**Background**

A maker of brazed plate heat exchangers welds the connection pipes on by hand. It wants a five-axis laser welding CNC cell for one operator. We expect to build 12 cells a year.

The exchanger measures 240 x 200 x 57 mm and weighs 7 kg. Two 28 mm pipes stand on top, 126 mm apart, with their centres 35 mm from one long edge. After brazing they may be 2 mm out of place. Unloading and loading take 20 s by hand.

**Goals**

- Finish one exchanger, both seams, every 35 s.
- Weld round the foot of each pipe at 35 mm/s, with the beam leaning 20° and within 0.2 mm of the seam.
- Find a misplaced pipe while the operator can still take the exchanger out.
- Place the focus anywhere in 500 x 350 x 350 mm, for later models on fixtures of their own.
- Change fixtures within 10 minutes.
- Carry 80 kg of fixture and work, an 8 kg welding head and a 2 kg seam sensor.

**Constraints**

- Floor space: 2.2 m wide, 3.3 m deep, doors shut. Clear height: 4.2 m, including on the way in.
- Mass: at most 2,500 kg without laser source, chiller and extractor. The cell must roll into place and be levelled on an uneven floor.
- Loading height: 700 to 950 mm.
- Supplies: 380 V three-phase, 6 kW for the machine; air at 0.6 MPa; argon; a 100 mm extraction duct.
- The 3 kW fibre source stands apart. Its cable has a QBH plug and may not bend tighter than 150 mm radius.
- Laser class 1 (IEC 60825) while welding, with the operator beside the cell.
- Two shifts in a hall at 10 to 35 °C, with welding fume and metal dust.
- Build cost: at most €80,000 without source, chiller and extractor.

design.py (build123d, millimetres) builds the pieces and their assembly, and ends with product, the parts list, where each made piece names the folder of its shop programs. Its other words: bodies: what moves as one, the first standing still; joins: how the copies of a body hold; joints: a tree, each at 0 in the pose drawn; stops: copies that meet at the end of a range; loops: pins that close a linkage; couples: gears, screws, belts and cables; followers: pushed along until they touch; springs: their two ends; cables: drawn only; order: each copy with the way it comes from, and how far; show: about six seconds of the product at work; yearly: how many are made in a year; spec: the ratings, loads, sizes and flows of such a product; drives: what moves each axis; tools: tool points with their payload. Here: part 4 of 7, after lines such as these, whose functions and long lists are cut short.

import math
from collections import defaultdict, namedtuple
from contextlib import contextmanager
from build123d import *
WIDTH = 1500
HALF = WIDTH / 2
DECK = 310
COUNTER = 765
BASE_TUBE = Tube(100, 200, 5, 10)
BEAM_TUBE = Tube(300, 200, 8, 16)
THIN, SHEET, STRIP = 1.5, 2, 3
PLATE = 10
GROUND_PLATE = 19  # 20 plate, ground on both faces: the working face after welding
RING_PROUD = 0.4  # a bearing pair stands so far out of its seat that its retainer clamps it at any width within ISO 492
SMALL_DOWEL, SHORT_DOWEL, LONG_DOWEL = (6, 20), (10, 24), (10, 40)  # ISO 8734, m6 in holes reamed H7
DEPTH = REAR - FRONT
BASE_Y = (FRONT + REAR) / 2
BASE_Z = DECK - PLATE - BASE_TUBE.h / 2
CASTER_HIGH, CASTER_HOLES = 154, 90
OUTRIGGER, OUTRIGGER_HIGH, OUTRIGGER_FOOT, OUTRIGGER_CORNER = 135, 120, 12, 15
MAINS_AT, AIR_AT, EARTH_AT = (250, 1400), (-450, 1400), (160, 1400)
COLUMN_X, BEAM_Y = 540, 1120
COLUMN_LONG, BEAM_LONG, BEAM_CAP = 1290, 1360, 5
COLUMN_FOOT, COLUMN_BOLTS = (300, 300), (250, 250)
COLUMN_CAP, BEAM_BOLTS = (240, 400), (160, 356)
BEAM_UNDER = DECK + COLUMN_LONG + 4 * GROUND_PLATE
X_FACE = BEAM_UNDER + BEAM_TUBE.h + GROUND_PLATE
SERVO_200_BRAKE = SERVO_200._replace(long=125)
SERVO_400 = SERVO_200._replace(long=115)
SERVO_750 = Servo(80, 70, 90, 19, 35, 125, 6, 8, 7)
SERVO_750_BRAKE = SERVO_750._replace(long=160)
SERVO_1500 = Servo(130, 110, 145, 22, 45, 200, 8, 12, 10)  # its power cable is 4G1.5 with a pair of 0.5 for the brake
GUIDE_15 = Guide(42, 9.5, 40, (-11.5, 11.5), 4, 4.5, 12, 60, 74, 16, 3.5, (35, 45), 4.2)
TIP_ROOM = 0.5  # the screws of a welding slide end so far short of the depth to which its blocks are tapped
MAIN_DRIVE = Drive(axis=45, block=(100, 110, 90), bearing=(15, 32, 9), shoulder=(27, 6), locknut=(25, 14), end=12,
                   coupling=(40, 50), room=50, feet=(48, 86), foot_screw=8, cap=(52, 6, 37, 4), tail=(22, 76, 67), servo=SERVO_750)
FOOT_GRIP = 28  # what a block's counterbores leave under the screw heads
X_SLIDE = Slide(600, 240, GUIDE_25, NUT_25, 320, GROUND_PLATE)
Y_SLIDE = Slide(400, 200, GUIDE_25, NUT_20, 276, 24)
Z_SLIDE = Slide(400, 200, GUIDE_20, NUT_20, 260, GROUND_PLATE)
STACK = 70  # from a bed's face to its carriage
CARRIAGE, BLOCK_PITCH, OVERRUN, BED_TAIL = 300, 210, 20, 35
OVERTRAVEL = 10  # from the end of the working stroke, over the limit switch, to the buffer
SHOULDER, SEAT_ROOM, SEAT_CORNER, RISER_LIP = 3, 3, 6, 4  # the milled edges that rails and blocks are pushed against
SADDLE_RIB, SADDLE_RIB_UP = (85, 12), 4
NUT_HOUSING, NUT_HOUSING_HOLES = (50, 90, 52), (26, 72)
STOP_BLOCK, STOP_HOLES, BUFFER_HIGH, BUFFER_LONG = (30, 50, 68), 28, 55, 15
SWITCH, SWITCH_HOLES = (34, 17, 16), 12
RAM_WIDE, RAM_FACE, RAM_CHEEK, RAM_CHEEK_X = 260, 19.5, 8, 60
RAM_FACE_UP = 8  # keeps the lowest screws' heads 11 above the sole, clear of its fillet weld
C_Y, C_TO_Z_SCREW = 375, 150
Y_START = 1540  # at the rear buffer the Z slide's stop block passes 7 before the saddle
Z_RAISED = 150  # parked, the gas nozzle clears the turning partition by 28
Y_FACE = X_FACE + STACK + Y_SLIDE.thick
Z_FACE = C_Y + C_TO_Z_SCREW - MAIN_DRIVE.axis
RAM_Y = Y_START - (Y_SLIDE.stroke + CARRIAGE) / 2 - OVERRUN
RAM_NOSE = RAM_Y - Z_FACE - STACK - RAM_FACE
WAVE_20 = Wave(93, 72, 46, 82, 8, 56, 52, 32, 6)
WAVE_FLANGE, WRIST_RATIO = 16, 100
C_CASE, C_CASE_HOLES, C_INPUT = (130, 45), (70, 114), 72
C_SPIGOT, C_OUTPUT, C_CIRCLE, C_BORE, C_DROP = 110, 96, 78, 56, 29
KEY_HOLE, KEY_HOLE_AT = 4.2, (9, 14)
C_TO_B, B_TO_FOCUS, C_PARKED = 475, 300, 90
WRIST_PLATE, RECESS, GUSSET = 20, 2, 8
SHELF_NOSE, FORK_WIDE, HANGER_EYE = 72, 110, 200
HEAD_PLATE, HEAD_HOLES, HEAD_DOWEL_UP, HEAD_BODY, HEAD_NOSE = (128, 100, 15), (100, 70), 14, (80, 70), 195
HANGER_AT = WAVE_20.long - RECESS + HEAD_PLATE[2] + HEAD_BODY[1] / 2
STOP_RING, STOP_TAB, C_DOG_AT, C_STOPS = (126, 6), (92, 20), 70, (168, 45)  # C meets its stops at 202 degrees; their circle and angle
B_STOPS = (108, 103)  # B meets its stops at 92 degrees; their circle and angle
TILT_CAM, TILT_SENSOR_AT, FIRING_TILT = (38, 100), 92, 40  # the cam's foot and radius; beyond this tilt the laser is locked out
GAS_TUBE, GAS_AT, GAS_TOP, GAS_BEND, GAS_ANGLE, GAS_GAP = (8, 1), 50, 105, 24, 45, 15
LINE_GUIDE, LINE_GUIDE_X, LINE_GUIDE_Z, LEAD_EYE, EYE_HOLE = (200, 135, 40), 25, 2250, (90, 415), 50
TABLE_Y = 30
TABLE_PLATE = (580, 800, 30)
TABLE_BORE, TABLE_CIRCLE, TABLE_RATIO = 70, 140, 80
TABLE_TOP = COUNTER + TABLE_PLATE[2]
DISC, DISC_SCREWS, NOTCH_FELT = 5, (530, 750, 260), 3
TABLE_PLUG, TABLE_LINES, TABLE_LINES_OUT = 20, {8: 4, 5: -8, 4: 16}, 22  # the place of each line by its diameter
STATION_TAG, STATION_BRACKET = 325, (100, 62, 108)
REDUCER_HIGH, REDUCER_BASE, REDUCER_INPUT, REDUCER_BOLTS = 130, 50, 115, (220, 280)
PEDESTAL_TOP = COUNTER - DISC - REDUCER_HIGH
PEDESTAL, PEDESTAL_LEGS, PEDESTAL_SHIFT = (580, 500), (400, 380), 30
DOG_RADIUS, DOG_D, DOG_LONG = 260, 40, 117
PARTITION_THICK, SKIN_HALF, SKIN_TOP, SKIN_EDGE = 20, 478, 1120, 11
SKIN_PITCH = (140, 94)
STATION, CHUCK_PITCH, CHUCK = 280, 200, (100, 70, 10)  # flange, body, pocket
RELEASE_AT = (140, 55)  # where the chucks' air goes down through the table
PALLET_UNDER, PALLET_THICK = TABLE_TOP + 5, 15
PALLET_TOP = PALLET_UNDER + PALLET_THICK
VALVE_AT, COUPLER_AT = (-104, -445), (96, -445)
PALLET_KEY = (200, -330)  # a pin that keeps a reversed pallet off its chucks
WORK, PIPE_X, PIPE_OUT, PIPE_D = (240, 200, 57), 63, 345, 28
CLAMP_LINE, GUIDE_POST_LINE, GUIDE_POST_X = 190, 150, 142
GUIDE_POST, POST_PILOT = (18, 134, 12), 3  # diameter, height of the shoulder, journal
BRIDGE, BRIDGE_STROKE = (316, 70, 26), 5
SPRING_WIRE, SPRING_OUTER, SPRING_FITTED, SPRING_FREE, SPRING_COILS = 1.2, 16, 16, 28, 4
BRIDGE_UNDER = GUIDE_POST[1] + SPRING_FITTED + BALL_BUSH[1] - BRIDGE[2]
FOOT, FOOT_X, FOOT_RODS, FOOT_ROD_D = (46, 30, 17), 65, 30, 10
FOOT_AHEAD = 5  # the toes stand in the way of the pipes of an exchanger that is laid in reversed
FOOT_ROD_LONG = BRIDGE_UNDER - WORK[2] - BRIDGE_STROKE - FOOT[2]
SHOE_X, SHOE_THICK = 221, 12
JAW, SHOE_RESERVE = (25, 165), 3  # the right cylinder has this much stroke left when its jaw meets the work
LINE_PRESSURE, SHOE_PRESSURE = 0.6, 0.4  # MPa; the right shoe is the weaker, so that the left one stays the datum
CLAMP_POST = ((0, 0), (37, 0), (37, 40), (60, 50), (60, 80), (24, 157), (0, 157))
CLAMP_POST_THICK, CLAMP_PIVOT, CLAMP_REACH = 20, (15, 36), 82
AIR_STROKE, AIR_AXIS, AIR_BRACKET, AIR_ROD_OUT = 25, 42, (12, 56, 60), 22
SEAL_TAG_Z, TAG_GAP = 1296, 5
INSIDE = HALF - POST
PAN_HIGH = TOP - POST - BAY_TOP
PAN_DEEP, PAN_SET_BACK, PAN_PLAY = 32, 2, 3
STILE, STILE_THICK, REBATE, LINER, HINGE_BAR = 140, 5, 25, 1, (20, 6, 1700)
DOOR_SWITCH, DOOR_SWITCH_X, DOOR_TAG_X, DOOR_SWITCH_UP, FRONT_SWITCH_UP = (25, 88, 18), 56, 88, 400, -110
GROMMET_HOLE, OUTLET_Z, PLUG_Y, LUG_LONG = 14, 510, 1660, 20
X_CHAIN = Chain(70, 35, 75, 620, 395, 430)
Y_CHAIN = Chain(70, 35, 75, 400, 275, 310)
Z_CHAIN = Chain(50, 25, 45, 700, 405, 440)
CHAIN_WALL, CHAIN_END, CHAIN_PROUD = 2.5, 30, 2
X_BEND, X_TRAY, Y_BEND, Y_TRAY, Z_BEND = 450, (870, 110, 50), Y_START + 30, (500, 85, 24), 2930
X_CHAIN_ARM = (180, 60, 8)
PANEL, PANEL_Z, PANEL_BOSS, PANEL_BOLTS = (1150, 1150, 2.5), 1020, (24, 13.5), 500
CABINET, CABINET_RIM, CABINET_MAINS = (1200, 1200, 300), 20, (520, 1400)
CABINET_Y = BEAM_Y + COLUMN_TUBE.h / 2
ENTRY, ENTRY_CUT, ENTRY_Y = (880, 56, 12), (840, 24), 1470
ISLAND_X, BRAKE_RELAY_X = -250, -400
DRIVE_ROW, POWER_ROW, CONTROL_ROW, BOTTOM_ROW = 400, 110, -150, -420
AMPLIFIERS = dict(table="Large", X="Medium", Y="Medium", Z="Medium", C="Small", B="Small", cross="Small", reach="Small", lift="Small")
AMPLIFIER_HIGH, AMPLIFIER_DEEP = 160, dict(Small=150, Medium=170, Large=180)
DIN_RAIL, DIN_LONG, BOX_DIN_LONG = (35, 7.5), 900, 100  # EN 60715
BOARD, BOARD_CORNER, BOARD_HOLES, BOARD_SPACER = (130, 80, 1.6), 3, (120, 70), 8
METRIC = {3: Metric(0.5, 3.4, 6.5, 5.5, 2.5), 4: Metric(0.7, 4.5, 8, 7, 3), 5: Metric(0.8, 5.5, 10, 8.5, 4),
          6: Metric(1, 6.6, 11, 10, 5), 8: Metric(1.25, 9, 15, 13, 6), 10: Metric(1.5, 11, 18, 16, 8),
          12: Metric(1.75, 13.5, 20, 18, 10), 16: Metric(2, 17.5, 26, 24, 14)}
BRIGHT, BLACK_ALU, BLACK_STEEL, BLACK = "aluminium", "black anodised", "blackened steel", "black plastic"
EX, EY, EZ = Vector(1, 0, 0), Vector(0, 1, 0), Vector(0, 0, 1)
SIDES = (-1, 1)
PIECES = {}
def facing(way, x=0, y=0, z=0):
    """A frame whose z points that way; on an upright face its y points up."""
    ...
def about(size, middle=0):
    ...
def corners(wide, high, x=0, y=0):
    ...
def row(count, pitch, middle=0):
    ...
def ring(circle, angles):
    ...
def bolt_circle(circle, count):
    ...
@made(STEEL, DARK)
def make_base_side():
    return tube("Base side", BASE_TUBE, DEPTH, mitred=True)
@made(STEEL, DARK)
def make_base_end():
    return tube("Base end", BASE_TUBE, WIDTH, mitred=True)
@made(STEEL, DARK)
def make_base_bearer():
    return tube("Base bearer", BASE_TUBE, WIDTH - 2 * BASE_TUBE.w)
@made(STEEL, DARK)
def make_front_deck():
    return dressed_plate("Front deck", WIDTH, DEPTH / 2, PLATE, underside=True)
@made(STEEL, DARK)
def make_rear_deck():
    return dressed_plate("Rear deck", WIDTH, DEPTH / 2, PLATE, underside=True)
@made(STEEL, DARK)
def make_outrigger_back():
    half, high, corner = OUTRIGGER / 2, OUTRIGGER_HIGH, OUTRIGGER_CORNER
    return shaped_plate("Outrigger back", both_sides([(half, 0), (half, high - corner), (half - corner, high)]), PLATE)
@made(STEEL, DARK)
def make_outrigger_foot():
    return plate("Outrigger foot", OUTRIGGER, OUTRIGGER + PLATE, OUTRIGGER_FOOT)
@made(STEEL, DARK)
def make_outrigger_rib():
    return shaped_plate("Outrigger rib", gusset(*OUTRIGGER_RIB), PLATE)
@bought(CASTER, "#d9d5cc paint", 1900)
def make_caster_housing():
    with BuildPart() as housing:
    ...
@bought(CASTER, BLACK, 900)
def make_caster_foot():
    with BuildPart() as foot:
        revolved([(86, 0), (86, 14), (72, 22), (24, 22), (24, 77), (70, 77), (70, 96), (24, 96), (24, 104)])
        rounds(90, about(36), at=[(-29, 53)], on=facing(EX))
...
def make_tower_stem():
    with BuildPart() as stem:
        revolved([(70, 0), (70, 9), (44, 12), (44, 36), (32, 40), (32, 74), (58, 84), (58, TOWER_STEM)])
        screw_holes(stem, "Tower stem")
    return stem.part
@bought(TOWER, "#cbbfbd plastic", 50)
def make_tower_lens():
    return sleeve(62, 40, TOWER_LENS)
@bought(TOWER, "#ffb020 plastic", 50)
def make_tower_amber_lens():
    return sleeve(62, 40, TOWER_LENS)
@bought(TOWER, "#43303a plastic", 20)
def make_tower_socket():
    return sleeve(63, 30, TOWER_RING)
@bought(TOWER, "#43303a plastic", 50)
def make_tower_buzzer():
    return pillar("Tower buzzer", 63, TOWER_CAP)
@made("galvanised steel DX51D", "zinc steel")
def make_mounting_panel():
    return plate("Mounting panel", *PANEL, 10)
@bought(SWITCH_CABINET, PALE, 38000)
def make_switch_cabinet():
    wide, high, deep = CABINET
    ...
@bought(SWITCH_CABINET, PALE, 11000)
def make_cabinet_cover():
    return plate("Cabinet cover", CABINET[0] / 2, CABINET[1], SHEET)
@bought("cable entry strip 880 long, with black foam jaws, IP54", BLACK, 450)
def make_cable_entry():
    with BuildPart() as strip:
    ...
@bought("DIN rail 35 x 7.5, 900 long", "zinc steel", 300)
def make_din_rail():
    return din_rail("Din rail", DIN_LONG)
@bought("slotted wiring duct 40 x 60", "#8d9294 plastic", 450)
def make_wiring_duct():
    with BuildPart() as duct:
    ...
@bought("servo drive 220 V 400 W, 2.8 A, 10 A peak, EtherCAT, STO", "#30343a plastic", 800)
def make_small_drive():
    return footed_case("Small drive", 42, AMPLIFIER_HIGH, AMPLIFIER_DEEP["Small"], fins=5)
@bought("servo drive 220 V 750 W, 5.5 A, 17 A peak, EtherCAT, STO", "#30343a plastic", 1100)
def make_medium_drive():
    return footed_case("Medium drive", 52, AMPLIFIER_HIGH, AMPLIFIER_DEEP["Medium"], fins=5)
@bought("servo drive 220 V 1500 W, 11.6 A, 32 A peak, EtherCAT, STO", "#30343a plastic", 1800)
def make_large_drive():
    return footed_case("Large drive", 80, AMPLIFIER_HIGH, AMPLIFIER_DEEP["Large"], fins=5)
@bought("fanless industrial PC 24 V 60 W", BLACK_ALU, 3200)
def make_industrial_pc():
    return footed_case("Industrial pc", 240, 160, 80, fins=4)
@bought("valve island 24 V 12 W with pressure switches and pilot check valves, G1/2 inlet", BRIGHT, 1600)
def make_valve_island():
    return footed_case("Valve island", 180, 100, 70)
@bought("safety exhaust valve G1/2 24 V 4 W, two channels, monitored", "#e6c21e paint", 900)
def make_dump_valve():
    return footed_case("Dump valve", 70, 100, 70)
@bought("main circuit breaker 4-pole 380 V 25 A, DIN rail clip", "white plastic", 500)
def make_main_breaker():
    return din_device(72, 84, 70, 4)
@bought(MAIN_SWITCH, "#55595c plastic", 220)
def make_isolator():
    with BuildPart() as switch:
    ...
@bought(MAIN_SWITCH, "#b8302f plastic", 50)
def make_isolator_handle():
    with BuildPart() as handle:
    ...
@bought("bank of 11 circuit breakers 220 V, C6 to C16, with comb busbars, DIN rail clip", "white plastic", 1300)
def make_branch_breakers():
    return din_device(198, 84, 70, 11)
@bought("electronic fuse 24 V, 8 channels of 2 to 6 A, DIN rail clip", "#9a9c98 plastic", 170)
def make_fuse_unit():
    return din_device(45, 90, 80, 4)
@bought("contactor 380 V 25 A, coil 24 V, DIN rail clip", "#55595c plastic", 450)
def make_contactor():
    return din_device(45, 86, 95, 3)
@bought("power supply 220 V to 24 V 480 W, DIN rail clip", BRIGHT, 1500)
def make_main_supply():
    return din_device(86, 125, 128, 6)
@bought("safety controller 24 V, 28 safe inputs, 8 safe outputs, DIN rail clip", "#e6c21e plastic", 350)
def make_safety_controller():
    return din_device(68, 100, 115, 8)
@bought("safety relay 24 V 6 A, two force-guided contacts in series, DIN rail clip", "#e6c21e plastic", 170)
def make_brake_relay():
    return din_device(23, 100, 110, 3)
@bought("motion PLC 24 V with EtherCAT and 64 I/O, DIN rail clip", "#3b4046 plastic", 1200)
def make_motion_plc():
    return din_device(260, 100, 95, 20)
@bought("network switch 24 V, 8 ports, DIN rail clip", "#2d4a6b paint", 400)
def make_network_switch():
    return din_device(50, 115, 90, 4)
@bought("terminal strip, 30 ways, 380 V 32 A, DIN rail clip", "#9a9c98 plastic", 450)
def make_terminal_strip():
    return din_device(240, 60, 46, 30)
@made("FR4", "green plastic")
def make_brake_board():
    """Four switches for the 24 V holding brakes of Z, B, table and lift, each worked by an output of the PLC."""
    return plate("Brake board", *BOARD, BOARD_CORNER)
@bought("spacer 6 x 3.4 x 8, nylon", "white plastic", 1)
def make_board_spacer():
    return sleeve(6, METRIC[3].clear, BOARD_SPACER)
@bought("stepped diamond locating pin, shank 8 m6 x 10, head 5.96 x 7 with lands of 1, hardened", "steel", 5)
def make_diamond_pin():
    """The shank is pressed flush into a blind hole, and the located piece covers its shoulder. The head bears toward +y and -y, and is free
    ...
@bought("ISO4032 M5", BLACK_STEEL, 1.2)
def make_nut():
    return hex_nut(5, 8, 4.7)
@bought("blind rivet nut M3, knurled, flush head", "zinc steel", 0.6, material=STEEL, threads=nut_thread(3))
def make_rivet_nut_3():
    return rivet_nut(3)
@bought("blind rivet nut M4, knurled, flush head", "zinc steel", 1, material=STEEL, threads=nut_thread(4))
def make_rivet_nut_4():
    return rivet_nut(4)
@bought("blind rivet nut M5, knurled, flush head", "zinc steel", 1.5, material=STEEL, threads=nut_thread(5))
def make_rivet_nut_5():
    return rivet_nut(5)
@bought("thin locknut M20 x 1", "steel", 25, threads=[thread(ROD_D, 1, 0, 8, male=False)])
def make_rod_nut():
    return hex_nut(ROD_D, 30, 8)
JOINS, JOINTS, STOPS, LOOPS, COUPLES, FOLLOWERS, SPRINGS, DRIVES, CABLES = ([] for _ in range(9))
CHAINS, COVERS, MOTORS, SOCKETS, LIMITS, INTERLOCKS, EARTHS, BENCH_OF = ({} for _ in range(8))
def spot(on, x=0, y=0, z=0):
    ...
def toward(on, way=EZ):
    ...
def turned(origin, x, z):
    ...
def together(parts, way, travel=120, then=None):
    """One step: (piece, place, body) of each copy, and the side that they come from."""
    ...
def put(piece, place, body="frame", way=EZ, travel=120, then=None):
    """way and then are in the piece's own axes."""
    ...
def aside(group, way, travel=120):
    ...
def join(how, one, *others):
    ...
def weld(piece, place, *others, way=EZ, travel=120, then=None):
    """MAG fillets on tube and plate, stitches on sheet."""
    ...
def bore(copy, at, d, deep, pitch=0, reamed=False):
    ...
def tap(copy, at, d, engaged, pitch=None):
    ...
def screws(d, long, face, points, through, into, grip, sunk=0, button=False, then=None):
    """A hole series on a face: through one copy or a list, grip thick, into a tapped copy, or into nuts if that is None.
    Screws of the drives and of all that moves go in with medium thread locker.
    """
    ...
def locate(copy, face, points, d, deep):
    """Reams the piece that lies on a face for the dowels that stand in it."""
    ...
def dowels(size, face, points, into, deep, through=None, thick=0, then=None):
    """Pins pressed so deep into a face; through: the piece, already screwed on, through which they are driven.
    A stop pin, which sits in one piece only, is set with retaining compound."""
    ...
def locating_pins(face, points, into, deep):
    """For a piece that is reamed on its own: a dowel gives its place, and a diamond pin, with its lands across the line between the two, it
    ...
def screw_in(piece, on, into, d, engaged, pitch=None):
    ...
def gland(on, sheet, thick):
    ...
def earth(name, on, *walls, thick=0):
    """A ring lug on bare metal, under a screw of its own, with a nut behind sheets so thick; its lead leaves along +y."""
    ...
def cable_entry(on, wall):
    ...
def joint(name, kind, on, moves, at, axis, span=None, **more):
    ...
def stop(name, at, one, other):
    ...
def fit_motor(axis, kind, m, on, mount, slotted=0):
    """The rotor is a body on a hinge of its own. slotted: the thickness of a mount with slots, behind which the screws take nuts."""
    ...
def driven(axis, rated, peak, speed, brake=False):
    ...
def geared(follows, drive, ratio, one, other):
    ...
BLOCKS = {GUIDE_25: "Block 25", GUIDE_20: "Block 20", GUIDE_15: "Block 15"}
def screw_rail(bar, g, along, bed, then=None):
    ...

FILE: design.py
def lay_guide(piece, g, long, on, bed, rider, stations):
    screw_rail(put(piece, on, bed.body), g, rail_holes(g, long), bed)
    return [put(BLOCKS[g], on * Pos(x, 0), rider, EX, long / 2 - x + g.long / 2 + 2) for x in stations]


def short_guide(on, bed, rider):
    """The block stands at on, and has a cylinder's stroke toward -x."""
    with aside("guide", toward(on), 40):
        bar = put("Short guide", on * Pos(-AIR_STROKE / 2, 0), bed.body)
        runner = put("Block 15", on, rider, EX)
    screw_rail(bar, GUIDE_15, about(3 * GUIDE_15.pitch), bed, toward(on) * 40)  # the holes under the block stay empty
    return runner


def screw_to_block(runner, g, through, grip, long, sunk=0, button=False, then=None):
    screws(g.screw, long, runner.place * Pos(0, 0, g.high + grip), corners(*g.holes), through, runner, grip, sunk, button, then)


def fit_screw_cover(line, fixed_at, moving_at, fixed, moving):
    """It springs out between a bearing block and the nut, and keeps the fume's dust off the screw."""
    long = round(abs(moving_at - fixed_at), 1)
    piece = f"Screw cover {long:.0f}"
    COVERS[piece] = long
    PIECES[piece] = {"bought": f"telescopic spiral spring cover 30 x 36 for a ball screw, fitted {long:.0f} long", "finish": BLACK_STEEL, "grams": 250}
    cover = put(piece, line * Pos(0, 0, min(fixed_at, moving_at)), fixed, EZ * math.copysign(1, fixed_at - moving_at), long + 80)
    SPRINGS.append({"copy": cover.name, "from": [fixed, spot(line, z=fixed_at)], "to": [moving, spot(line, z=moving_at)]})


def screw_drive(axis, size, drive, ways, long, bed, pair, nut, housing, rider, motor):
    """Ball screw with its nut in the housing, bearings and both blocks, set on the bed as one; then coupling and motor. housing: piece, place, length."""
    spin, along, main = f"{axis} rotor", toward(ways, EX), drive is MAIN_DRIVE
    line = ways * facing(EX, z=drive.axis)
    shoulder = line * Pos(0, 0, RING_PROUD)
    block_long, _, block_high = drive.block
    tail_long, tail_wide, tail_high = drive.tail
    _, cap_thick, cap_holes, cap_screw_d = drive.cap
    foot_bolt = {8: 40, 5: 35}[drive.foot_screw]
    near_face, far_face = about(housing[2], (ways.inverse() * housing[1]).position.X)
    flange_at, bearings, far = line * Pos(0, 0, far_face), shoulder * Pos(0, 0, -2 * drive.bearing[2]), shoulder * Pos(0, 0, long)
    pins = [[(x, y) for y in about(apart)] for x, apart in ((-block_long / 2, drive.feet[1]), (long + tail_long / 2, 26))] * main
    for points in pins:
        locating_pins(ways, points, bed, 10)
    with aside("spindle", toward(ways), 100):
        spindle, runner = together([(pair[0], shoulder, spin), (pair[1], flange_at, rider)], along)
        carrier = put(*housing[:2], rider, -EX, long + 100)
        screws(nut.screw, 2 * nut.thick, flange_at * Pos(0, 0, nut.thick), ring(nut.circle, nut.angles), runner, carrier, nut.thick)
        if main:
            fit_screw_cover(line, RING_PROUD + cap_thick, near_face, bed.body, rider)
            fit_screw_cover(line, long, far_face + nut.thick, bed.body, rider)
        cap = put(f"{size} retainer", shoulder, bed.body, -EZ)
        inner, _ = together([(f"{size} thrust inner", bearings, spin), (f"{size} thrust outer", bearings, bed.body)], -along)
        join("press", inner, spindle)
        put(f"{size} locknut", bearings * Pos(0, 0, -drive.locknut[1]), spin, -EZ)
        head = put(f"{size} drive block", ways, bed.body, -EX)
        screws(cap_screw_d, cap_thick + 6, shoulder * Pos(0, 0, cap_thick), corners(cap_holes, cap_holes), cap, head, cap_thick + RING_PROUD)
        inner, _ = together([(f"{size} tail inner", far, spin), (f"{size} tail outer", far, bed.body)], along, 30)
        join("press", inner, spindle)
        tail = put(f"{size} tail block", ways * Pos(long, 0), bed.body, EX, 30)
    for seated, points in zip((head, tail), pins):
        locate(seated, ways, points, SMALL_DOWEL[0], 11)
    screws(drive.foot_screw, foot_bolt, ways * Pos(-block_long / 2, 0, block_high), corners(*drive.feet), head, bed, block_high, block_high - FOOT_GRIP)
    screws(drive.foot_screw, foot_bolt, tail.place * Pos(tail_long / 2, 0, tail_high), [(0, y) for y in about(tail_wide - 20)], tail, bed, tail_high, tail_high - FOOT_GRIP)
    hubs = put(f"{size} coupling", line * Pos(0, 0, journal_end(drive) - 2 - drive.coupling[1]), spin, -EZ, block_long)
    join("clamp", hubs, spindle, fit_motor(axis, *motor, line * Pos(0, 0, -block_long) * Rot(0, 0, 90 * (axis == "cross")), head))
    return head, tail, carrier, (spindle, runner)


def welding_slide(axis, s, ways, bed, rider, motor, drawn=0):
    """Rails, screw drive, risers, buffers and limit switches on a bed. Gives the function that screws the carriage on."""
    middle, size = span(s) / 2, s.nut.d
    at = ways * Pos(middle + drawn, 0, STACK)
    rails = [lay_guide(f"{axis} rail", s.guide, span(s) - OVERRUN, ways * Pos(middle, y, -SHOULDER), bed, rider, about(BLOCK_PITCH, drawn)) for y in about(s.gauge)]
    ends = about(s.stroke + NUT_HOUSING[0] + SWITCH[0], middle)
    LIMITS[axis] = [fit_switch(ways * Pos(x, -NUT_HOUSING_HOLES[1] / 2) * Rot(0, 0, turn), bed) for x, turn in zip(ends, (0, 180))]
    *_, carrier, pair = screw_drive(axis, "Main", MAIN_DRIVE, ways, span(s), bed, (f"Ball screw {size}", f"Ball nut {size}"), s.nut,
                                    (f"Nut housing {size}", at, NUT_HOUSING[0]), rider, motor)
    reach = (s.stroke + CARRIAGE) / 2 + OVERTRAVEL
    buffers = [fit_buffer(ways * Pos(middle + end * reach, s.gauge / 2) * Rot(0, 0, 90 + 90 * end), bed) for end in SIDES]
    risers = [put(BLOCKS[s.guide].replace("Block", "Riser"), at * Pos(0, y, s.guide.high - SHOULDER - STACK), rider) for y in about(s.gauge)]
    sense = -1 if axis == "Y" else 1
    geared(f"{axis} rotor", axis, -sense * 360 / s.nut.lead, *pair)
    for end, bumper in zip(SIDES, buffers):
        stop(axis, sense * (end * (s.stroke / 2 + OVERTRAVEL) - drawn), risers[1], bumper)

    def carry(carriage, thick, long, housing_sunk=0):
        grip = STACK + SHOULDER - s.guide.high + thick
        for bar, runners in zip(risers, rails):
            for runner in runners:
                screw_to_block(runner, s.guide, [carriage, bar], grip, long, grip + s.guide.tapped - TIP_ROOM - long)
            dowels(SMALL_DOWEL, bar.place * Pos(0, 0, STACK + SHOULDER - s.guide.high), [(x, 0) for x in about(100)], bar, 10, carriage, thick)
        screws(8, 30, at * Pos(0, 0, thick), corners(*NUT_HOUSING_HOLES), carriage, carrier, thick, housing_sunk)
        dowels(SMALL_DOWEL, at, [(0, y) for y in about(NUT_HOUSING_HOLES[1])], carrier, 10, carriage, thick)
    return carry


def fit_switch(on, bed):
    """It senses upward at its +x end; the nut housing or the dog passes 2 above it."""
    switch = put("Limit switch", on, bed.body)
    screws(3, 20, on * Pos(-6, 0, SWITCH[2]), [(x, 0) for x in about(SWITCH_HOLES)], switch, bed, SWITCH[2], 3.5)
    return switch


def fit_buffer(tip, bed):
    """A rubber buffer that points along +x, with its tip over that place."""
    post = put("Stop block", tip * Pos(-BUFFER_LONG - STOP_BLOCK[0] / 2, 0), bed.body)
    high = STOP_BLOCK[2]
    screws(8, 40, post.place * Pos(0, 0, high), [(0, y) for y in about(STOP_HOLES)], post, bed, high, high - FOOT_GRIP)
    return screw_in("Main buffer", tip * facing(EX, -BUFFER_LONG, z=BUFFER_HIGH), post, 6, 8)


def air_slide(name, on, bed, pushed, drive=True, reserve=0):
    """A cylinder on its bracket. Its rod is screwed into the face of pushed at on, and moves it toward -x; with a reserve, the work stops it."""
    thick, wide, high = AIR_BRACKET
    bracket = put("Cylinder bracket", on * Pos(AIR_ROD_OUT + thick / 2, 0), bed.body, EX, 30, EZ * high)
    screws(5, 70, bracket.place * Pos(0, 0, high), [(0, y) for y in about(wide - 16)], bracket, bed, high)
    nose = on * facing(-EX, AIR_ROD_END, z=AIR_AXIS)
    tap(bracket, nose * facing(-EZ), 22, thick, 1.5)
    tap(pushed, on * facing(EX, z=AIR_AXIS), 8, 12)
    barrel, piston = together([("Air cylinder", nose, bed.body), ("Air piston", nose, pushed.body)], -toward(nose), 48, toward(on) * 30)
    joint(name, "slide", bed.body, pushed.body, nose, toward(nose), (0, AIR_STROKE - reserve))
    for end in (0,) if reserve else (0, AIR_STROKE):
        stop(name, end, piston, barrel)
    if drive:
        pull, push = (round(area * (SHOE_PRESSURE if reserve else LINE_PRESSURE)) for area in (264, 314))
        DRIVES.append({"joint": name, "by": [barrel.name, piston.name], "rated": pull, "peak": push, "speed": 100})


# ================================================================ layout: the machine
def lay_base():
    ends = []
    sides = [put("Base side", facing(EY, BASE_TUBE.w / 2 - HALF, BASE_Y, BASE_Z))]
    bearer_ys = (*about(PEDESTAL_LEGS[1], TABLE_Y + PEDESTAL_SHIFT), *about(COLUMN_BOLTS[1], BEAM_Y))
    for y in bearer_ys:
        ends.append(weld("Base bearer", facing(EX, 0, y, BASE_Z), *sides))
    for side in SIDES:
        ends.append(weld("Base end", facing(EX * side, 0, BASE_Y + side * (DEPTH - BASE_TUBE.w) / 2, BASE_Z), *sides, way=EX))
    sides.append(weld("Base side", facing(-EY, HALF - BASE_TUBE.w / 2, BASE_Y, BASE_Z), *ends, way=EX))
    decks = [weld(piece, Pos(0, BASE_Y + side * DEPTH / 4, DECK - PLATE), *sides, end) for piece, side, end in zip(("Front deck", "Rear deck"), SIDES, ends[-2:])]
    feet = []
    for turn, end in zip((0, 180), ends[-2:]):
        for x in about(WIDTH - OUTRIGGER):
            on = Pos(0, BASE_Y, CASTER_HIGH) * Rot(0, 0, turn) * Pos(x, -DEPTH / 2)
            back = weld("Outrigger back", on * facing(-EY, z=OUTRIGGER_FOOT), end)
            feet.append(weld("Outrigger foot", on * Pos(0, -(OUTRIGGER + PLATE) / 2), back, end, way=-EY))
            weld("Outrigger rib", on * facing(-EX, PLATE / 2, -PLATE, OUTRIGGER_FOOT), back, feet[-1], way=EX)
    pads = [weld("Column pad", Pos(side * COLUMN_X, BEAM_Y, DECK), decks[1]) for side in SIDES]
    under = PEDESTAL_TOP - GROUND_PLATE
    legs = [weld("Pedestal leg", Pos(x, y, (DECK + under) / 2), decks[0]) for x, y in corners(*PEDESTAL_LEGS, y=TABLE_Y + PEDESTAL_SHIFT)]
    pedestal = weld("Pedestal top", Pos(0, TABLE_Y, under), *legs)
    for foot, turn in zip(feet, 2 * (0, 90)):
        on = foot.place * Pos(0, -PLATE, -CASTER_HIGH) * Rot(0, 0, turn)
        housing, _ = together([("Caster housing", on, "frame"), ("Caster foot", on, "frame")], toward(foot.place, -EY))
        screws(10, 25, on * Pos(0, 0, CASTER_HIGH + OUTRIGGER_FOOT), corners(CASTER_HOLES, CASTER_HOLES), foot, housing, OUTRIGGER_FOOT)
    for piece, at in (("Gland", MAINS_AT), ("Air fitting", AIR_AT)):
        screw_in(piece, Pos(*at, DECK), decks[1], 25, PLATE, 1.5)
    screw_in("Earth stud", Pos(*EARTH_AT, DECK), decks[1], 8, PLATE)
    return decks, pads, pedestal


def lay_portal(pads):
    columns, caps = [], []
    for pad in pads:
        with aside("column", EZ):
            foot = put("Column foot", pad.place * Pos(0, 0, GROUND_PLATE))
            columns.append(weld("Column", foot.place * Pos(0, 0, GROUND_PLATE + COLUMN_LONG / 2), foot))
            caps.append(weld("Column cap", foot.place * Pos(0, 0, GROUND_PLATE + COLUMN_LONG), columns[-1]))
        screws(16, 35, foot.place * Pos(0, 0, GROUND_PLATE), corners(*COLUMN_BOLTS), foot, pad, GROUND_PLATE)
        dowels(LONG_DOWEL, foot.place, [(x, 0) for x in about(COLUMN_BOLTS[0] + 10)], pad, 18, foot, GROUND_PLATE)
    with aside("beam", EZ):
        beam = put("Beam", facing(EX, 0, BEAM_Y, BEAM_UNDER + BEAM_TUBE.h / 2))
        for side in SIDES:
            weld("Beam cap", beam.place * facing(EZ * side, z=side * BEAM_LONG / 2), beam)
        soles = [weld("Beam pad", cap.place * Pos(0, 0, GROUND_PLATE), beam, way=-EZ) for cap in caps]
        x_bed = weld("X bed", Pos(-span(X_SLIDE) / 2, BEAM_Y, X_FACE - GROUND_PLATE), beam)
    for cap, sole in zip(caps, soles):
        screws(12, 35, sole.place * Pos(0, 0, GROUND_PLATE), corners(*BEAM_BOLTS), sole, cap, GROUND_PLATE)
        dowels(LONG_DOWEL, sole.place, [(0, y) for y in about(BEAM_BOLTS[1])], cap, 18, sole, GROUND_PLATE)
    return columns, beam, x_bed


def lay_chain(piece, c, on, end_at, fixed, moving):
    """Gives the function that screws an end link to the support that lies that way from it."""
    loop, run = together([(piece, on, fixed), (piece + " end", on * Pos(end_at, c.radius), moving)], toward(on, -EX), 60)
    ends = {fixed: (loop, on * Pos(c.lower, -c.radius), c.high), moving: (run, run.place, c.high + 2 * CHAIN_PROUD)}
    CHAINS[piece] = (c, on, end_at, fixed, moving)

    def fasten(support, way, then=None):
        link, end, high = ends[support.body]
        grip = c.wide + 2 * CHAIN_PROUD if way.Z else high
        face = end * Pos(-CHAIN_END / 2, 0) * facing(-way) * Pos(0, 0, grip / 2)
        screws(4, 10, face, [(x, 0) for x in about(14)], link, support, grip, grip - CHAIN_WALL, button=True, then=then)
    return fasten


def drag_chain(piece, c, on, end_at, fixed, fixed_way, moving, moving_way):
    fasten = lay_chain(piece, c, on, end_at, fixed.body, moving.body)
    fasten(fixed, fixed_way)
    fasten(moving, moving_way)


def hang_angle(piece, corner, inward, supports, drop, thick=SHEET):
    """An angle with its flange down against a face; supports: (copy, places along it)."""
    tray = put(piece, turned(corner, inward, -EZ), supports[0][0].body, -EX, 40)
    for support, along in supports:
        screws(5, {SHEET: 10, STRIP: 12}[thick], tray.place * facing(-EX, -thick, z=drop), [(x, 0) for x in along], tray, support, thick, button=True)
    return tray


def lay_slides(beam, x_bed):
    x_ways = x_bed.place * Pos(0, 0, X_SLIDE.thick)
    carry = welding_slide("X", X_SLIDE, x_ways, x_bed, "saddle", ("Slide", SERVO_750))
    y_ways = turned((0, Y_START, Y_FACE), -EY, EZ)
    with aside("saddle", EZ):
        saddle = put("Saddle", y_ways * Pos(0, 0, -Y_SLIDE.thick), "saddle")
        for side, y in zip(SIDES, about(Y_SLIDE.wide + SADDLE_RIB[1], SADDLE_RIB[1] / 2)):
            rib = weld("Saddle rib", saddle.place * facing(-EY, 0, y, SADDLE_RIB_UP), saddle, way=EZ * -side)
    carry(saddle, Y_SLIDE.thick, 55, housing_sunk=9)
    joint("X", "slide", "frame", "saddle", Pos(0, BEAM_Y, X_FACE), EX, about(X_SLIDE.stroke + 2 * OVERTRAVEL))
    long, _, thick = X_CHAIN_ARM
    under, rear, end_at = X_FACE + STACK - thick, BEAM_Y + BEAM_TUBE.w / 2, X_CHAIN.run + X_SLIDE.stroke / 2 + OVERTRAVEL
    arm = put("X chain arm", Pos(X_BEND - end_at + long / 2, rear + 65, under), "saddle", -EZ)
    screws(5, 12, arm.place * facing(-EZ), [(long / 2 - 15, y) for y in about(36)], arm, saddle, thick, 3, button=True)
    bend_z = under - X_CHAIN.high / 2 - CHAIN_PROUD - X_CHAIN.radius
    tray = hang_angle("X chain tray", ((BEAM_LONG - X_TRAY[0]) / 2, rear, bend_z - X_CHAIN.radius - X_CHAIN.high / 2), -EY, [(beam, row(3, 380))], 30)
    drag_chain("X chain", X_CHAIN, facing(EY, X_BEND, rear + 65, bend_z), end_at, tray, -EY, arm, EY)

    carry = welding_slide("Y", Y_SLIDE, y_ways, saddle, "ram", ("Slide", SERVO_750))
    face_at = turned((0, Z_FACE + STACK, Y_FACE + STACK + RAM_FACE_UP + CARRIAGE / 2), -EZ, EY)
    with aside("ram", EZ):
        sole = put("Ram sole", y_ways * Pos(span(Y_SLIDE) / 2, 0, STACK), "ram")
        face = weld("Ram face", face_at, sole, way=-EZ)
        for x in about(2 * RAM_CHEEK_X, -RAM_CHEEK / 2):
            weld("Ram cheek", facing(EX, x, RAM_Y - RAM_NOSE, Y_FACE + STACK + GROUND_PLATE), sole, face, way=EY)
    carry(sole, GROUND_PLATE, 55)
    joint("Y", "slide", "saddle", "ram", Pos(0, RAM_Y, Y_FACE), EY, about(Y_SLIDE.stroke + 2 * OVERTRAVEL))
    flank = Y_SLIDE.wide / 2 + SADDLE_RIB[1]
    tray = hang_angle("Y chain tray", (flank, Y_START + MAIN_DRIVE.block[0] - Y_TRAY[0] / 2, Y_FACE), -EX, [(rib, row(3, 210))], 13)
    end_at, rise = Y_CHAIN.run + Y_SLIDE.stroke / 2 + OVERTRAVEL, 2 * Y_CHAIN.radius - CHAIN_PROUD
    arm = hang_angle("Y chain arm", (RAM_WIDE / 2, Y_BEND - end_at + CHAIN_END / 2, Y_FACE + rise), -EX, [(sole, about(13))], rise - STACK - GROUND_PLATE / 2, STRIP)
    drag_chain("Y chain", Y_CHAIN, facing(-EX, flank + 45, Y_BEND, Y_FACE + Y_CHAIN.high / 2 + Y_CHAIN.radius), end_at, tray, -EY, arm, -EY)

    z_ways = face_at * Pos(-span(Z_SLIDE) / 2 - Z_RAISED, 0, -STACK)
    with aside("Z slide", -EY):
        slide = put("Z slide", z_ways * Pos(0, 0, -Z_SLIDE.thick), "Z slide")
        carry = welding_slide("Z", Z_SLIDE, z_ways, slide, "ram", ("Z", SERVO_750_BRAKE), Z_RAISED)
    carry(face, RAM_FACE, 60)
    joint("Z", "slide", "ram", "Z slide", face_at * Pos(0, 0, -STACK), EZ, about(Z_SLIDE.stroke + 2 * OVERTRAVEL, -Z_RAISED))
    bend = turned(((RAM_WIDE + Z_CHAIN.wide) / 2 + CHAIN_PROUD, Z_FACE - Z_SLIDE.thick / 2 + Z_CHAIN.radius, Z_BEND), -EZ, -EX)
    drag_chain("Z chain", Z_CHAIN, bend, Z_CHAIN.run + Z_SLIDE.stroke / 2 + OVERTRAVEL - Z_RAISED, face, EZ, slide, EZ)
    driven("X", 1350, 4050, 500)
    driven("Y", 1350, 4050, 500)
    driven("Z", 1350, 4050, 400, brake=True)
    return slide, (z_ways * Pos(bed_ends(Z_SLIDE)[1], 0)).position.Z


def brace(piece, corner, wide, level, level_at, upright, upright_at):
    """A gusset on each side of the corner between two plates."""
    for side in SIDES:
        cheek = put(piece, corner * Pos(0, 0, side * (wide + GUSSET) / 2 - GUSSET / 2), level.body, EZ * side, 5, EY * 60)
        face, middle = corner * facing(EZ * side, z=side * (wide / 2 + GUSSET)), WRIST_PLATE / 2
        screws(5, 16, face, [(x, side * middle) for x in level_at], cheek, level, GUSSET)
        screws(5, 16, face, [(middle, side * y) for y in upright_at], cheek, upright, GUSSET)


def lay_c_axis(slide, end_z):
    """The hollow gearbox stands on a shelf at the slide's end, and its output carries the wrist plate below. Gives that plate and the fork's frame."""
    on = facing(-EZ, 0, C_Y, end_z)
    edge, points = on * Pos(0, C_Y - Z_FACE + Z_SLIDE.thick / 2), [(x, 0) for x in about(96)]
    locating_pins(edge, points, slide, 10)
    shelf = put("C shelf", on, slide.body)
    locate(shelf, edge, points, SMALL_DOWEL[0], WRIST_PLATE)
    screws(8, 30, edge * Pos(0, 0, WRIST_PLATE), [(x, 0) for x in row(3, 70)], shelf, slide, WRIST_PLATE, 8.5)
    shaft = on * Pos(-C_INPUT, 0, -C_CASE[1])
    case, output, hub = together([("C gearbox", on, slide.body), ("C output", on, "fork"), ("C input", shaft, "C rotor")], EZ, 40)
    screws(6, 55, on * facing(-EZ, z=-C_CASE[1]), corners(*C_CASE_HOLES), case, shelf, C_CASE[1])
    join("clamp", hub, fit_motor("C", "C", SERVO_400, shaft, case))
    brace("Shelf gusset", facing(-EX, 0, Z_FACE, end_z - WRIST_PLATE), Z_SLIDE.wide, shelf, (60, 140), slide, (70, 200))
    under, (circle, apart) = on * Pos(0, 0, WRIST_PLATE), C_STOPS
    pins = dowels(SHORT_DOWEL, under, ring(circle, (apart, -apart)), shelf, 18)
    trailing = put("Stop ring", under * Pos(0, 0, 0.8), "stop ring", travel=30)
    fork = Pos(0, C_Y, end_z - C_DROP) * Rot(0, 0, C_PARKED)
    with aside("wrist plate", -EZ):
        cross = put("Wrist plate", fork * Pos(0, 0, RECESS - WRIST_PLATE), "fork")
        dog, = dowels(SHORT_DOWEL, fork * Pos(0, 0, RECESS), [(0, C_DOG_AT)], cross, 18)
    screws(6, 30, cross.place * facing(-EZ), bolt_circle(C_CIRCLE, 8), cross, output, WRIST_PLATE - RECESS)
    joint("C", "hinge", slide.body, "fork", on * Pos(0, 0, WRIST_PLATE / 2), EZ, (-200, 200))
    geared("C rotor", "C", WRIST_RATIO, hub, output)
    driven("C", 80, 80, 180)
    swing = round(apart - math.degrees(math.asin((STOP_TAB[1] + SHORT_DOWEL[0]) / circle)), 1)
    joint(trailing.body, "hinge", slide.body, trailing.body, trailing.place * Pos(0, 0, STOP_RING[1] / 2), EZ, (-swing, swing))
    for end, pin in zip(SIDES, pins):
        stop(trailing.body, end * swing, trailing, pin)
    FOLLOWERS.append({"joint": trailing.body, "between": [trailing.name, dog.name], "pushed": True})
    return cross, fork


def lay_b_axis(cross, fork):
    """The hanger is set off so far that the beam lies on C; the motor is outside it, the strain wave unit inside. Gives the head's plate."""
    w, (circle, apart), thick = WAVE_20, B_STOPS, HEAD_PLATE[2]
    back = fork * facing(-EY, 0, HANGER_AT + WRIST_PLATE, -C_TO_B)
    top, on = back * facing(-EZ, y=C_TO_B + RECESS - WRIST_PLATE / 2), back * Pos(0, 0, WRIST_PLATE)
    edge, points = top * Pos(0, 0, -WRIST_PLATE), [(x, 0) for x in about(44)]
    locating_pins(edge, points, cross, 10)
    hanger = put("Hanger", back, "fork", -EZ)
    locate(hanger, edge, points, SMALL_DOWEL[0], WRIST_PLATE)
    screws(6, 30, top, [(x, 0) for x in about(76)], hanger, cross, WRIST_PLATE)
    rotor = fit_motor("B", "Braked", SERVO_200_BRAKE, hanger.place, hanger)
    housing, output, cam = together([("B circular spline", on, "fork"), ("B flexspline", on, "head"), ("B wave generator", on, rotor.body)], toward(on), 30)
    join("clamp", cam, rotor)
    screws(5, 25, on * Pos(0, 0, WAVE_FLANGE), bolt_circle(w.circle, w.holes), housing, hanger, WAVE_FLANGE, then=toward(on) * w.long)
    screw_in("Button screw M5x10", back * facing(EX, FORK_WIDE / 2, *KEY_HOLE_AT), hanger, 5, 10)
    brace("Fork cheek", fork * turned((0, HANGER_AT + WRIST_PLATE, RECESS), -EY, EX), FORK_WIDE, cross, (48, 74), hanger, row(3, 145, 195))
    dowels(LONG_DOWEL, on, [(0, circle / 2)], hanger, thick)
    eye, port = (hanger.place * facing(-EZ, y=y) for y in (HANGER_EYE, TILT_SENSOR_AT))
    bore(hanger, eye, EYE_HOLE, WRIST_PLATE)
    join("press", put("Wide grommet", eye, "fork", travel=20), hanger)
    tap(hanger, port, 12, WRIST_PLATE, 1)
    INTERLOCKS["tilt"] = put("Tilt sensor", port, "fork", travel=70)
    with aside("head plate", toward(on)):
        carrier = put("Head plate", on * Pos(0, 0, w.long - RECESS), "head")
        dowels(LONG_DOWEL, carrier.place * facing(-EZ), ring(circle, about(2 * apart, -90)), carrier, thick)
        flag = put("Tilt cam", carrier.place * Pos(0, 0, -STRIP), "head", -EZ)
        screws(4, 10, flag.place * facing(-EZ, y=TILT_CAM[0] + 6), [(x, 0) for x in about(44)], flag, carrier, STRIP, button=True)
    # The output flange of a size 20 unit is tapped 9 deep
    screws(w.output_screw, 14, carrier.place * Pos(0, 0, thick), bolt_circle(w.output_circle, 8), carrier, output, thick - RECESS, 6.5)
    joint("B", "hinge", "fork", "head", on * Pos(0, 0, w.long - 12), -toward(on), (-90, 90))
    geared(rotor.body, "B", WRIST_RATIO, cam, output)
    driven("B", 40, 107, 180, brake=True)
    return carrier


def lay_wrist(slide, end_z):
    cross, fork = lay_c_axis(slide, end_z)
    carrier, beam = lay_b_axis(cross, fork), fork * Pos(0, 0, -C_TO_B)
    face, pins = carrier.place * Pos(0, 0, HEAD_PLATE[2]), [(x, HEAD_DOWEL_UP) for x in about(HEAD_HOLES[0])]
    locating_pins(face, pins, carrier, 13)
    head, _ = together([("Welding head", beam, "head"), ("Cover glass drawer", beam * Pos(0, 0, -100), "head")], toward(beam, -EY))
    locate(head, face, pins, SMALL_DOWEL[0], 8)
    screws(6, 20, face * Pos(0, 0, 8), corners(*HEAD_HOLES), head, carrier, 8)
    put("Gas nozzle", beam, "head", -EZ, 30)
    holder = beam * facing(EY, 0, GAS_AT + 12, -120)
    bore(head, holder, 4, 12, METRIC[4].pitch)
    put("Button screw M4x10", holder * Pos(0, 0, 2), "head", travel=14)
    guide = hang_angle("Line guide", (LINE_GUIDE_X, Z_FACE - Z_SLIDE.thick, LINE_GUIDE_Z), EY, [(slide, about(70))], 24, STRIP)
    eye, throat = Pos(*LEAD_EYE, LINE_GUIDE_Z), Pos(0, C_Y, LINE_GUIDE_Z)
    bore(guide, eye, EYE_HOLE, STRIP)
    join("press", put("Wide grommet", eye, slide.body, travel=20), guide)
    bore(guide, throat, C_BORE, STRIP)
    screws(4, 10, throat * facing(-EZ, z=-STRIP), ring(76, (90, 210, 330)), guide, put("Trumpet", throat, slide.body), STRIP, button=True)
    return beam


def lay_table(pedestal):
    centre = Pos(0, TABLE_Y, PEDESTAL_TOP)
    with aside("table drive", EZ, 260):
        shaft = centre * Pos(0, REDUCER_INPUT)
        case, output, hub = together([("Table reducer", centre, "frame"), ("Table output", centre, "table"), ("Table input", shaft, "table rotor")], EZ)
        join("clamp", hub, fit_motor("table", "Table", SERVO_1500, shaft, case))
    screws(12, 65, centre * Pos(0, PEDESTAL_SHIFT, REDUCER_BASE), corners(*REDUCER_BOLTS), case, pedestal, REDUCER_BASE)
    dowels(LONG_DOWEL, centre * Pos(0, PEDESTAL_SHIFT), [(side * REDUCER_BOLTS[0] / 2, side * 105) for side in SIDES], pedestal, 18, case, REDUCER_BASE)
    level = COUNTER - DISC - 2 * DOOR_SWITCH[2] - TAG_GAP
    bracket = hang_angle("Station bracket", (0, TABLE_Y + PEDESTAL_SHIFT + PEDESTAL[1] / 2, level), -EY, [(pedestal, about(70))],
                         level - PEDESTAL_TOP + GROUND_PLATE / 2, STRIP)
    INTERLOCKS["table"] = fit_interlock("Door switch", Pos(0, TABLE_Y + STATION_TAG, level) * Rot(0, 0, 90), bracket, 20)
    buffers = []
    for side in SIDES:
        fit_switch(centre * Pos(side * DOG_RADIUS, 0), pedestal)
        buffers.append(fit_buffer(centre * Pos(side * DOG_RADIUS, DOG_D / 2) * Rot(0, 0, -90), pedestal))
    with aside("disc", EZ):
        disc = put("Table disc", Pos(0, TABLE_Y, COUNTER - DISC), "table")
        join("glue", put("Rim felt", disc.place, "table", -EZ), disc)
        for side in SIDES:
            fit_interlock("Door tag", disc.place * facing(-EZ, y=side * STATION_TAG) * Rot(0, 0, 90), disc)
    top, thick = Pos(0, TABLE_Y, TABLE_TOP), TABLE_PLATE[2]
    with aside("table", EZ, 130):
        table = put("Table plate", top * Pos(0, 0, -thick), "table")
        dog = put("Table dog", table.place * facing(-EZ, -DOG_RADIUS), "table")
        bore(disc, table.place * Pos(-DOG_RADIUS, 0), DOG_D + 2, DISC)
        screws(12, 35, top, [(-DOG_RADIUS, 0)], table, dog, thick, 13)
        join("press", put("Table bore plug", top * Pos(0, 0, -TABLE_PLUG), "table"), table)
        for side in SIDES:
            join("glue", put("Notch felt", table.place * Pos(side * (TABLE_PLATE[0] + NOTCH_FELT) / 2, 0), "table", EX * side), table)
        wall = put("Partition", top * facing(-EY, y=PARTITION_THICK / 2), "table", EY)
        screws(6, 30, table.place * facing(-EZ), [(side * x, 0) for side in SIDES for x in (110, 220)], table, wall, thick, 12)
        upper = SKIN_TOP - TABLE_TOP - SKIN_EDGE
        edge = [(x, upper) for x in row(7, SKIN_PITCH[0])] + [(0, upper - y) for y in (62, 204)]
        edge += [(side * (SKIN_HALF - SKIN_EDGE), upper - 37 - k * SKIN_PITCH[1]) for side in SIDES for k in range(4)]
        for p in edge:
            tap(wall, wall.place * Pos(*p, PARTITION_THICK), 5, PARTITION_THICK)
        for side in SIDES:
            skin = put("Partition skin", top * facing(EY * side, y=side * PARTITION_THICK / 2), "table")
            screws(5, 10, skin.place * Pos(0, 0, SHEET), edge, skin, wall, SHEET, button=True)
    screws(10, 35, top, bolt_circle(TABLE_CIRCLE, 8), [table, disc], output, thick + DISC, 13)
    wide, long, inner = DISC_SCREWS
    screws(6, 25, top, [*corners(wide, long), *corners(wide, inner), *((0, y) for y in about(long))], table, disc, thick, 10)
    screws(6, 14, disc.place * facing(-EZ), [(side * x, 0) for side in SIDES for x in (340, 440)], disc, wall, DISC)
    joint("table", "hinge", "frame", "table", centre * Pos(0, 0, 90), EZ, (0, 180))
    geared("table rotor", "table", TABLE_RATIO, hub, output)
    driven("table", 450, 490, 90, brake=True)
    for end, bumper in zip((0, 180), buffers):
        stop("table", end, dog, bumper)
    for station, turn in (("A", 0), ("B", 180)):
        on = top * Rot(0, 0, turn)
        passage = on * facing(-EZ, RELEASE_AT[0], -RELEASE_AT[1], -thick - DISC)
        bore(table, passage, GROMMET_HOLE + 1, thick + DISC)
        bore(disc, passage, GROMMET_HOLE, DISC)
        join("press", put("Hose grommet", passage, "table", travel=20), disc)
        for x in about(CHUCK_PITCH):
            bore(disc, on * Pos(x, -STATION, -thick), 30, DISC)
        lay_fixture(station, on * Pos(0, 0, PALLET_TOP - TABLE_TOP), table)

def lay_fixture(station, on, table):
    """on: the table's axis at the pallet's top; the station lies toward -y."""
    middle, studs = on * Pos(0, -STATION, -PALLET_THICK), []
    for x in about(CHUCK_PITCH):
        chuck, stud = together([(piece, middle * Pos(x, 0), "table") for piece in ("Zero point chuck", "Pull stud")], EZ)
        screws(5, 20, chuck.place, bolt_circle(CHUCK[0] - 15, 4), chuck, table, 15, 5.5)
        studs.append(stud)
    dowels(LONG_DOWEL, on * Pos(0, 0, TABLE_TOP - PALLET_TOP), [PALLET_KEY], table, 21)
    with aside("fixture", EZ, 30):
        pallet = put("Pallet", middle, "table")
        bore(pallet, on * Pos(*PALLET_KEY), LONG_DOWEL[0] + 2, PALLET_THICK)
        under = on * facing(-EZ, z=-PALLET_THICK)
        fence = put("Back fence", on * Pos(0, WORK[1] / 2 - STATION + 10), "table")
        screws(6, 20, fence.place * Pos(0, 0, SHOE_THICK), [(x, 0) for x in about(120)], fence, pallet, SHOE_THICK)
        shoes, levers = zip(*(lay_side_clamp(f"{station} {hand}", on * Pos(0, -CLAMP_LINE), side, pallet) for side, hand in zip(SIDES, ("left", "right"))))
        lay_bridge(f"{station} bridge", on, pallet, levers)
        valve = put("Fixture valve", on * Pos(*VALVE_AT), "table")
        coupler = put("Coupler block", on * Pos(*COUPLER_AT), "table")
        join("press", put("Coupler caps", coupler.place * facing(-EY, 0, -15, 38), "table"), coupler)
        for unit in (valve, coupler, put("Regulator", on * Pos(-408, -130), "table")):
            x, y, _ = (under.inverse() * unit.place).position
            screws(4, 20, under, [(u, y) for u in about(18, x)], pallet, unit, PALLET_THICK)
    for stud in studs:
        screws(8, 16, stud.place * Pos(0, 0, PALLET_THICK), [(0, 0)], pallet, stud, PALLET_THICK, 8.5)
    work = join("rests", put("Heat exchanger", on * Pos(0, -STATION), "table", -EY, FOOT[1] + 2, EZ * 70), pallet)
    stop(shoes[1].body, AIR_STROKE - SHOE_RESERVE, shoes[1], work)


def lay_side_clamp(name, line, side, pallet):
    """A shoe with a lever clamp that presses the bridge. The left one runs to its cylinder's end, and the right one pushes the exchanger against it."""
    rider, seat_z, reserve = f"{name} shoe", GUIDE_15.high + SHOE_THICK, SHOE_RESERVE * (side > 0)
    on = line * turned((-reserve, 0, 0), EX * side, EZ)
    runner = short_guide(on * Pos(SHOE_X, 0), pallet, rider)
    with aside("shoe", EZ):
        shoe = put("Side shoe", on * facing(EZ * side, SHOE_X, z=GUIDE_15.high if side > 0 else seat_z), rider)
        post = weld("Clamp post", on * facing(-EY, SHOE_X, CLAMP_POST_THICK / 2, seat_z), shoe, way=EY)
    screw_to_block(runner, GUIDE_15, shoe, SHOE_THICK, 16)
    air_slide(rider, on * Pos(SHOE_X + CLAMP_POST[1][0], 0), pallet, post, reserve=reserve)
    top = on * facing(-EY, SHOE_X, z=seat_z + CLAMP_POST[-1][1])
    body, lever = together([("Clamp cylinder", top, rider), ("Clamp lever", top * Pos(*CLAMP_PIVOT), f"{name} lever")], EZ)
    screws(5, 35, top * facing(-EX, -26), [(x, 0) for x in (15, 55)], body, post, 26, 5)
    # The work stops the lever 5 degrees short of the cylinder's own end, which takes up the scatter in the exchanger's height
    joint(lever.body, "hinge", rider, lever.body, lever.place, toward(top), (0, 90), after={rider: AIR_STROKE - reserve})
    DRIVES.append({"joint": lever.body, "by": [body.name, lever.name], "rated": 5, "peak": 5, "speed": 180})
    return shoe, lever


def lay_bridge(name, on, pallet, levers):
    """The bridge runs on two long ball bushings. Springs hold these up against the knobs until the levers press its feet on the exchanger."""
    posts, shoulder, thick = [], GUIDE_POST[1], BRIDGE[2]
    for side in SIDES:
        posts.append(put("Guide post", on * Pos(side * GUIDE_POST_X, -GUIDE_POST_LINE), "table"))
        screws(8, 25, posts[-1].place * facing(-EZ, z=-PALLET_THICK), [(0, 0)], pallet, posts[-1], PALLET_THICK - POST_PILOT, 5)
        spring = put("Bridge spring", posts[-1].place * Pos(0, 0, shoulder), "table")
        SPRINGS.append({"copy": spring.name, "from": ["table", spot(spring.place)], "to": [name, spot(spring.place, z=SPRING_FITTED)]})
    with aside("bridge", EZ):
        bridge = put("Bridge", on * Pos(0, -(CLAMP_LINE + GUIDE_POST_LINE) / 2, BRIDGE_UNDER), name)
        bushes = [join("glue", put("Ball bushing", post.place * Pos(0, 0, shoulder + SPRING_FITTED), name, -EZ), bridge) for post in posts]
        for side in SIDES:
            root = on * facing(-EZ, side * FOOT_X, -CLAMP_LINE, BRIDGE_UNDER)
            rods = [put("Foot rod", root * Pos(x, 0), name) for x in about(FOOT_RODS)]
            foot = put("Pressure foot", root * Pos(0, FOOT_AHEAD, FOOT_ROD_LONG), name)
            for rod in rods:
                screws(5, 35, rod.place * facing(-EZ, z=-thick), [(0, 0)], bridge, rod, thick, 5.5)
                screws(5, 20, rod.place * Pos(0, 0, FOOT_ROD_LONG + FOOT[2]), [(0, 0)], foot, rod, FOOT[2], 6.5)
    knobs = [screw_in("Post knob", post.place * Pos(0, 0, BRIDGE_UNDER + thick), post, 6, 10) for post in posts]
    joint(name, "slide", "table", name, bridge.place, EZ, (-BRIDGE_STROKE, 0))
    stop(name, 0, bushes[0], knobs[0])
    FOLLOWERS.append({"joint": name, "between": [bridge.name, *(lever.name for lever in levers)], "toward": 1})


def clip_on(bar, devices):
    for piece, x in devices:
        join("snap", put(piece, bar.place * Pos(x, 0, DIN_RAIL[1]), travel=30), bar)


def screw_case(piece, on, high, sheet):
    screws(5, 12, on * Pos(0, 0, 3), [(0, y) for y in about(high + 14)], put(piece, on), sheet, 3, button=True)


def lay_panel(columns):
    """The switchgear lives in a closed cabinet on the columns, which is reached through the rear doors."""
    wide, high, deep = CABINET
    with aside("cabinet", EY):
        cabinet = put("Switch cabinet", facing(EY, 0, CABINET_Y, PANEL_Z))
        for side, at in zip(SIDES, (AIR_AT, CABINET_MAINS)):
            cable_entry(facing(EZ * side, 0, ENTRY_Y, PANEL_Z + side * high / 2), cabinet)
            gland(facing(EZ * side, *at, PANEL_Z + side * high / 2), cabinet, THIN)
    panel = put("Mounting panel", cabinet.place * Pos(0, 0, PANEL_BOSS[1]), travel=deep)
    on = panel.place * Pos(0, 0, PANEL[2])
    for side, column in zip(SIDES, columns):
        screws(8, 25, on, [(-side * COLUMN_X, y) for y in row(3, PANEL_BOLTS)], [panel, cabinet], column, PANEL[2] + PANEL_BOSS[1])
    for x, (axis, size) in zip(row(len(AMPLIFIERS), 100), AMPLIFIERS.items()):
        screw_case(f"{size} drive", on * Pos(x, DRIVE_ROW), AMPLIFIER_HIGH, panel)
        SOCKETS[axis] = on * Pos(x, DRIVE_ROW, AMPLIFIER_DEEP[size] + 10)
    rows = {POWER_ROW: [("Main breaker", -380), ("Contactor", -290), ("Contactor", -235), ("Main supply", -130), ("Branch breakers", 21),
                        ("Terminal strip", 250), ("Brake relay", -BRAKE_RELAY_X)],
            CONTROL_ROW: [("Safety controller", -380), ("Motion plc", -170), ("Network switch", 40), ("Fuse unit", 100), ("Terminal strip", 250)]}
    for y, devices in rows.items():
        bar = put("Din rail", on * Pos(0, y))
        screws(5, 10, bar.place * Pos(0, 0, 1), [(x, 0) for x in row(3, 430)], bar, panel, 1, button=True)
        clip_on(bar, devices)
    for y in row(3, POWER_ROW - CONTROL_ROW, (POWER_ROW + CONTROL_ROW) / 2):
        screws(5, 10, on * Pos(0, y, 2), [(x, 0) for x in about(800)], put("Wiring duct", on * Pos(0, y)), panel, 2, button=True)
    screw_case("Industrial pc", on * Pos(-280, BOTTOM_ROW), 160, panel)
    screw_case("Valve island", on * Pos(-ISLAND_X, BOTTOM_ROW), 100, panel)
    screw_case("Dump valve", on * Pos(-AIR_AT[0], BOTTOM_ROW), 100, panel)
    earth("panel", on * Pos(-EARTH_AT[0] + 40, 40 - PANEL[1] / 2) * Rot(0, 0, 90), panel)
    at = on * Pos(0, BOTTOM_ROW)
    together([("Board spacer", at * Pos(*p), "frame") for p in corners(*BOARD_HOLES)], EY)
    board = put("Brake board", at * Pos(0, 0, BOARD_SPACER))
    screws(3, 20, board.place * Pos(0, 0, BOARD[2]), corners(*BOARD_HOLES), board, panel, BOARD_SPACER + BOARD[2])
    for side in SIDES:
        cover = put("Cabinet cover", cabinet.place * turned((side * wide / 4, 0, deep), EX * side, EZ))
        rim = [*corners(wide / 2 - 60, high - CABINET_RIM), ((wide / 2 - CABINET_RIM) / 2, 0)]
        screws(5, 10, cover.place * Pos(0, 0, SHEET), rim, cover, cabinet, SHEET, button=True)
    return on


def weld_top_panel(on, posts, below, above):
    """The pan stands on the lower tube, with play at its sides and top, which rebates cover from behind. on: the middle of its lower edge."""
    behind = on * Pos(0, 0, PAN_DEEP + STRIP / 2)
    rebates = [weld("Side rebate", behind * turned((x, 0, 0), EZ, EY), post, way=EX) for x, post in zip(about(2 * INSIDE - REBATE), posts)]
    rebates.append(weld("Top rebate", behind * turned((REBATE - INSIDE, PAN_HIGH - REBATE / 2, 0), EZ, EX), above, way=EX))
    weld("Top panel", on * Pos(0, (PAN_HIGH - PAN_PLAY) / 2), below, *rebates, way=-EZ)
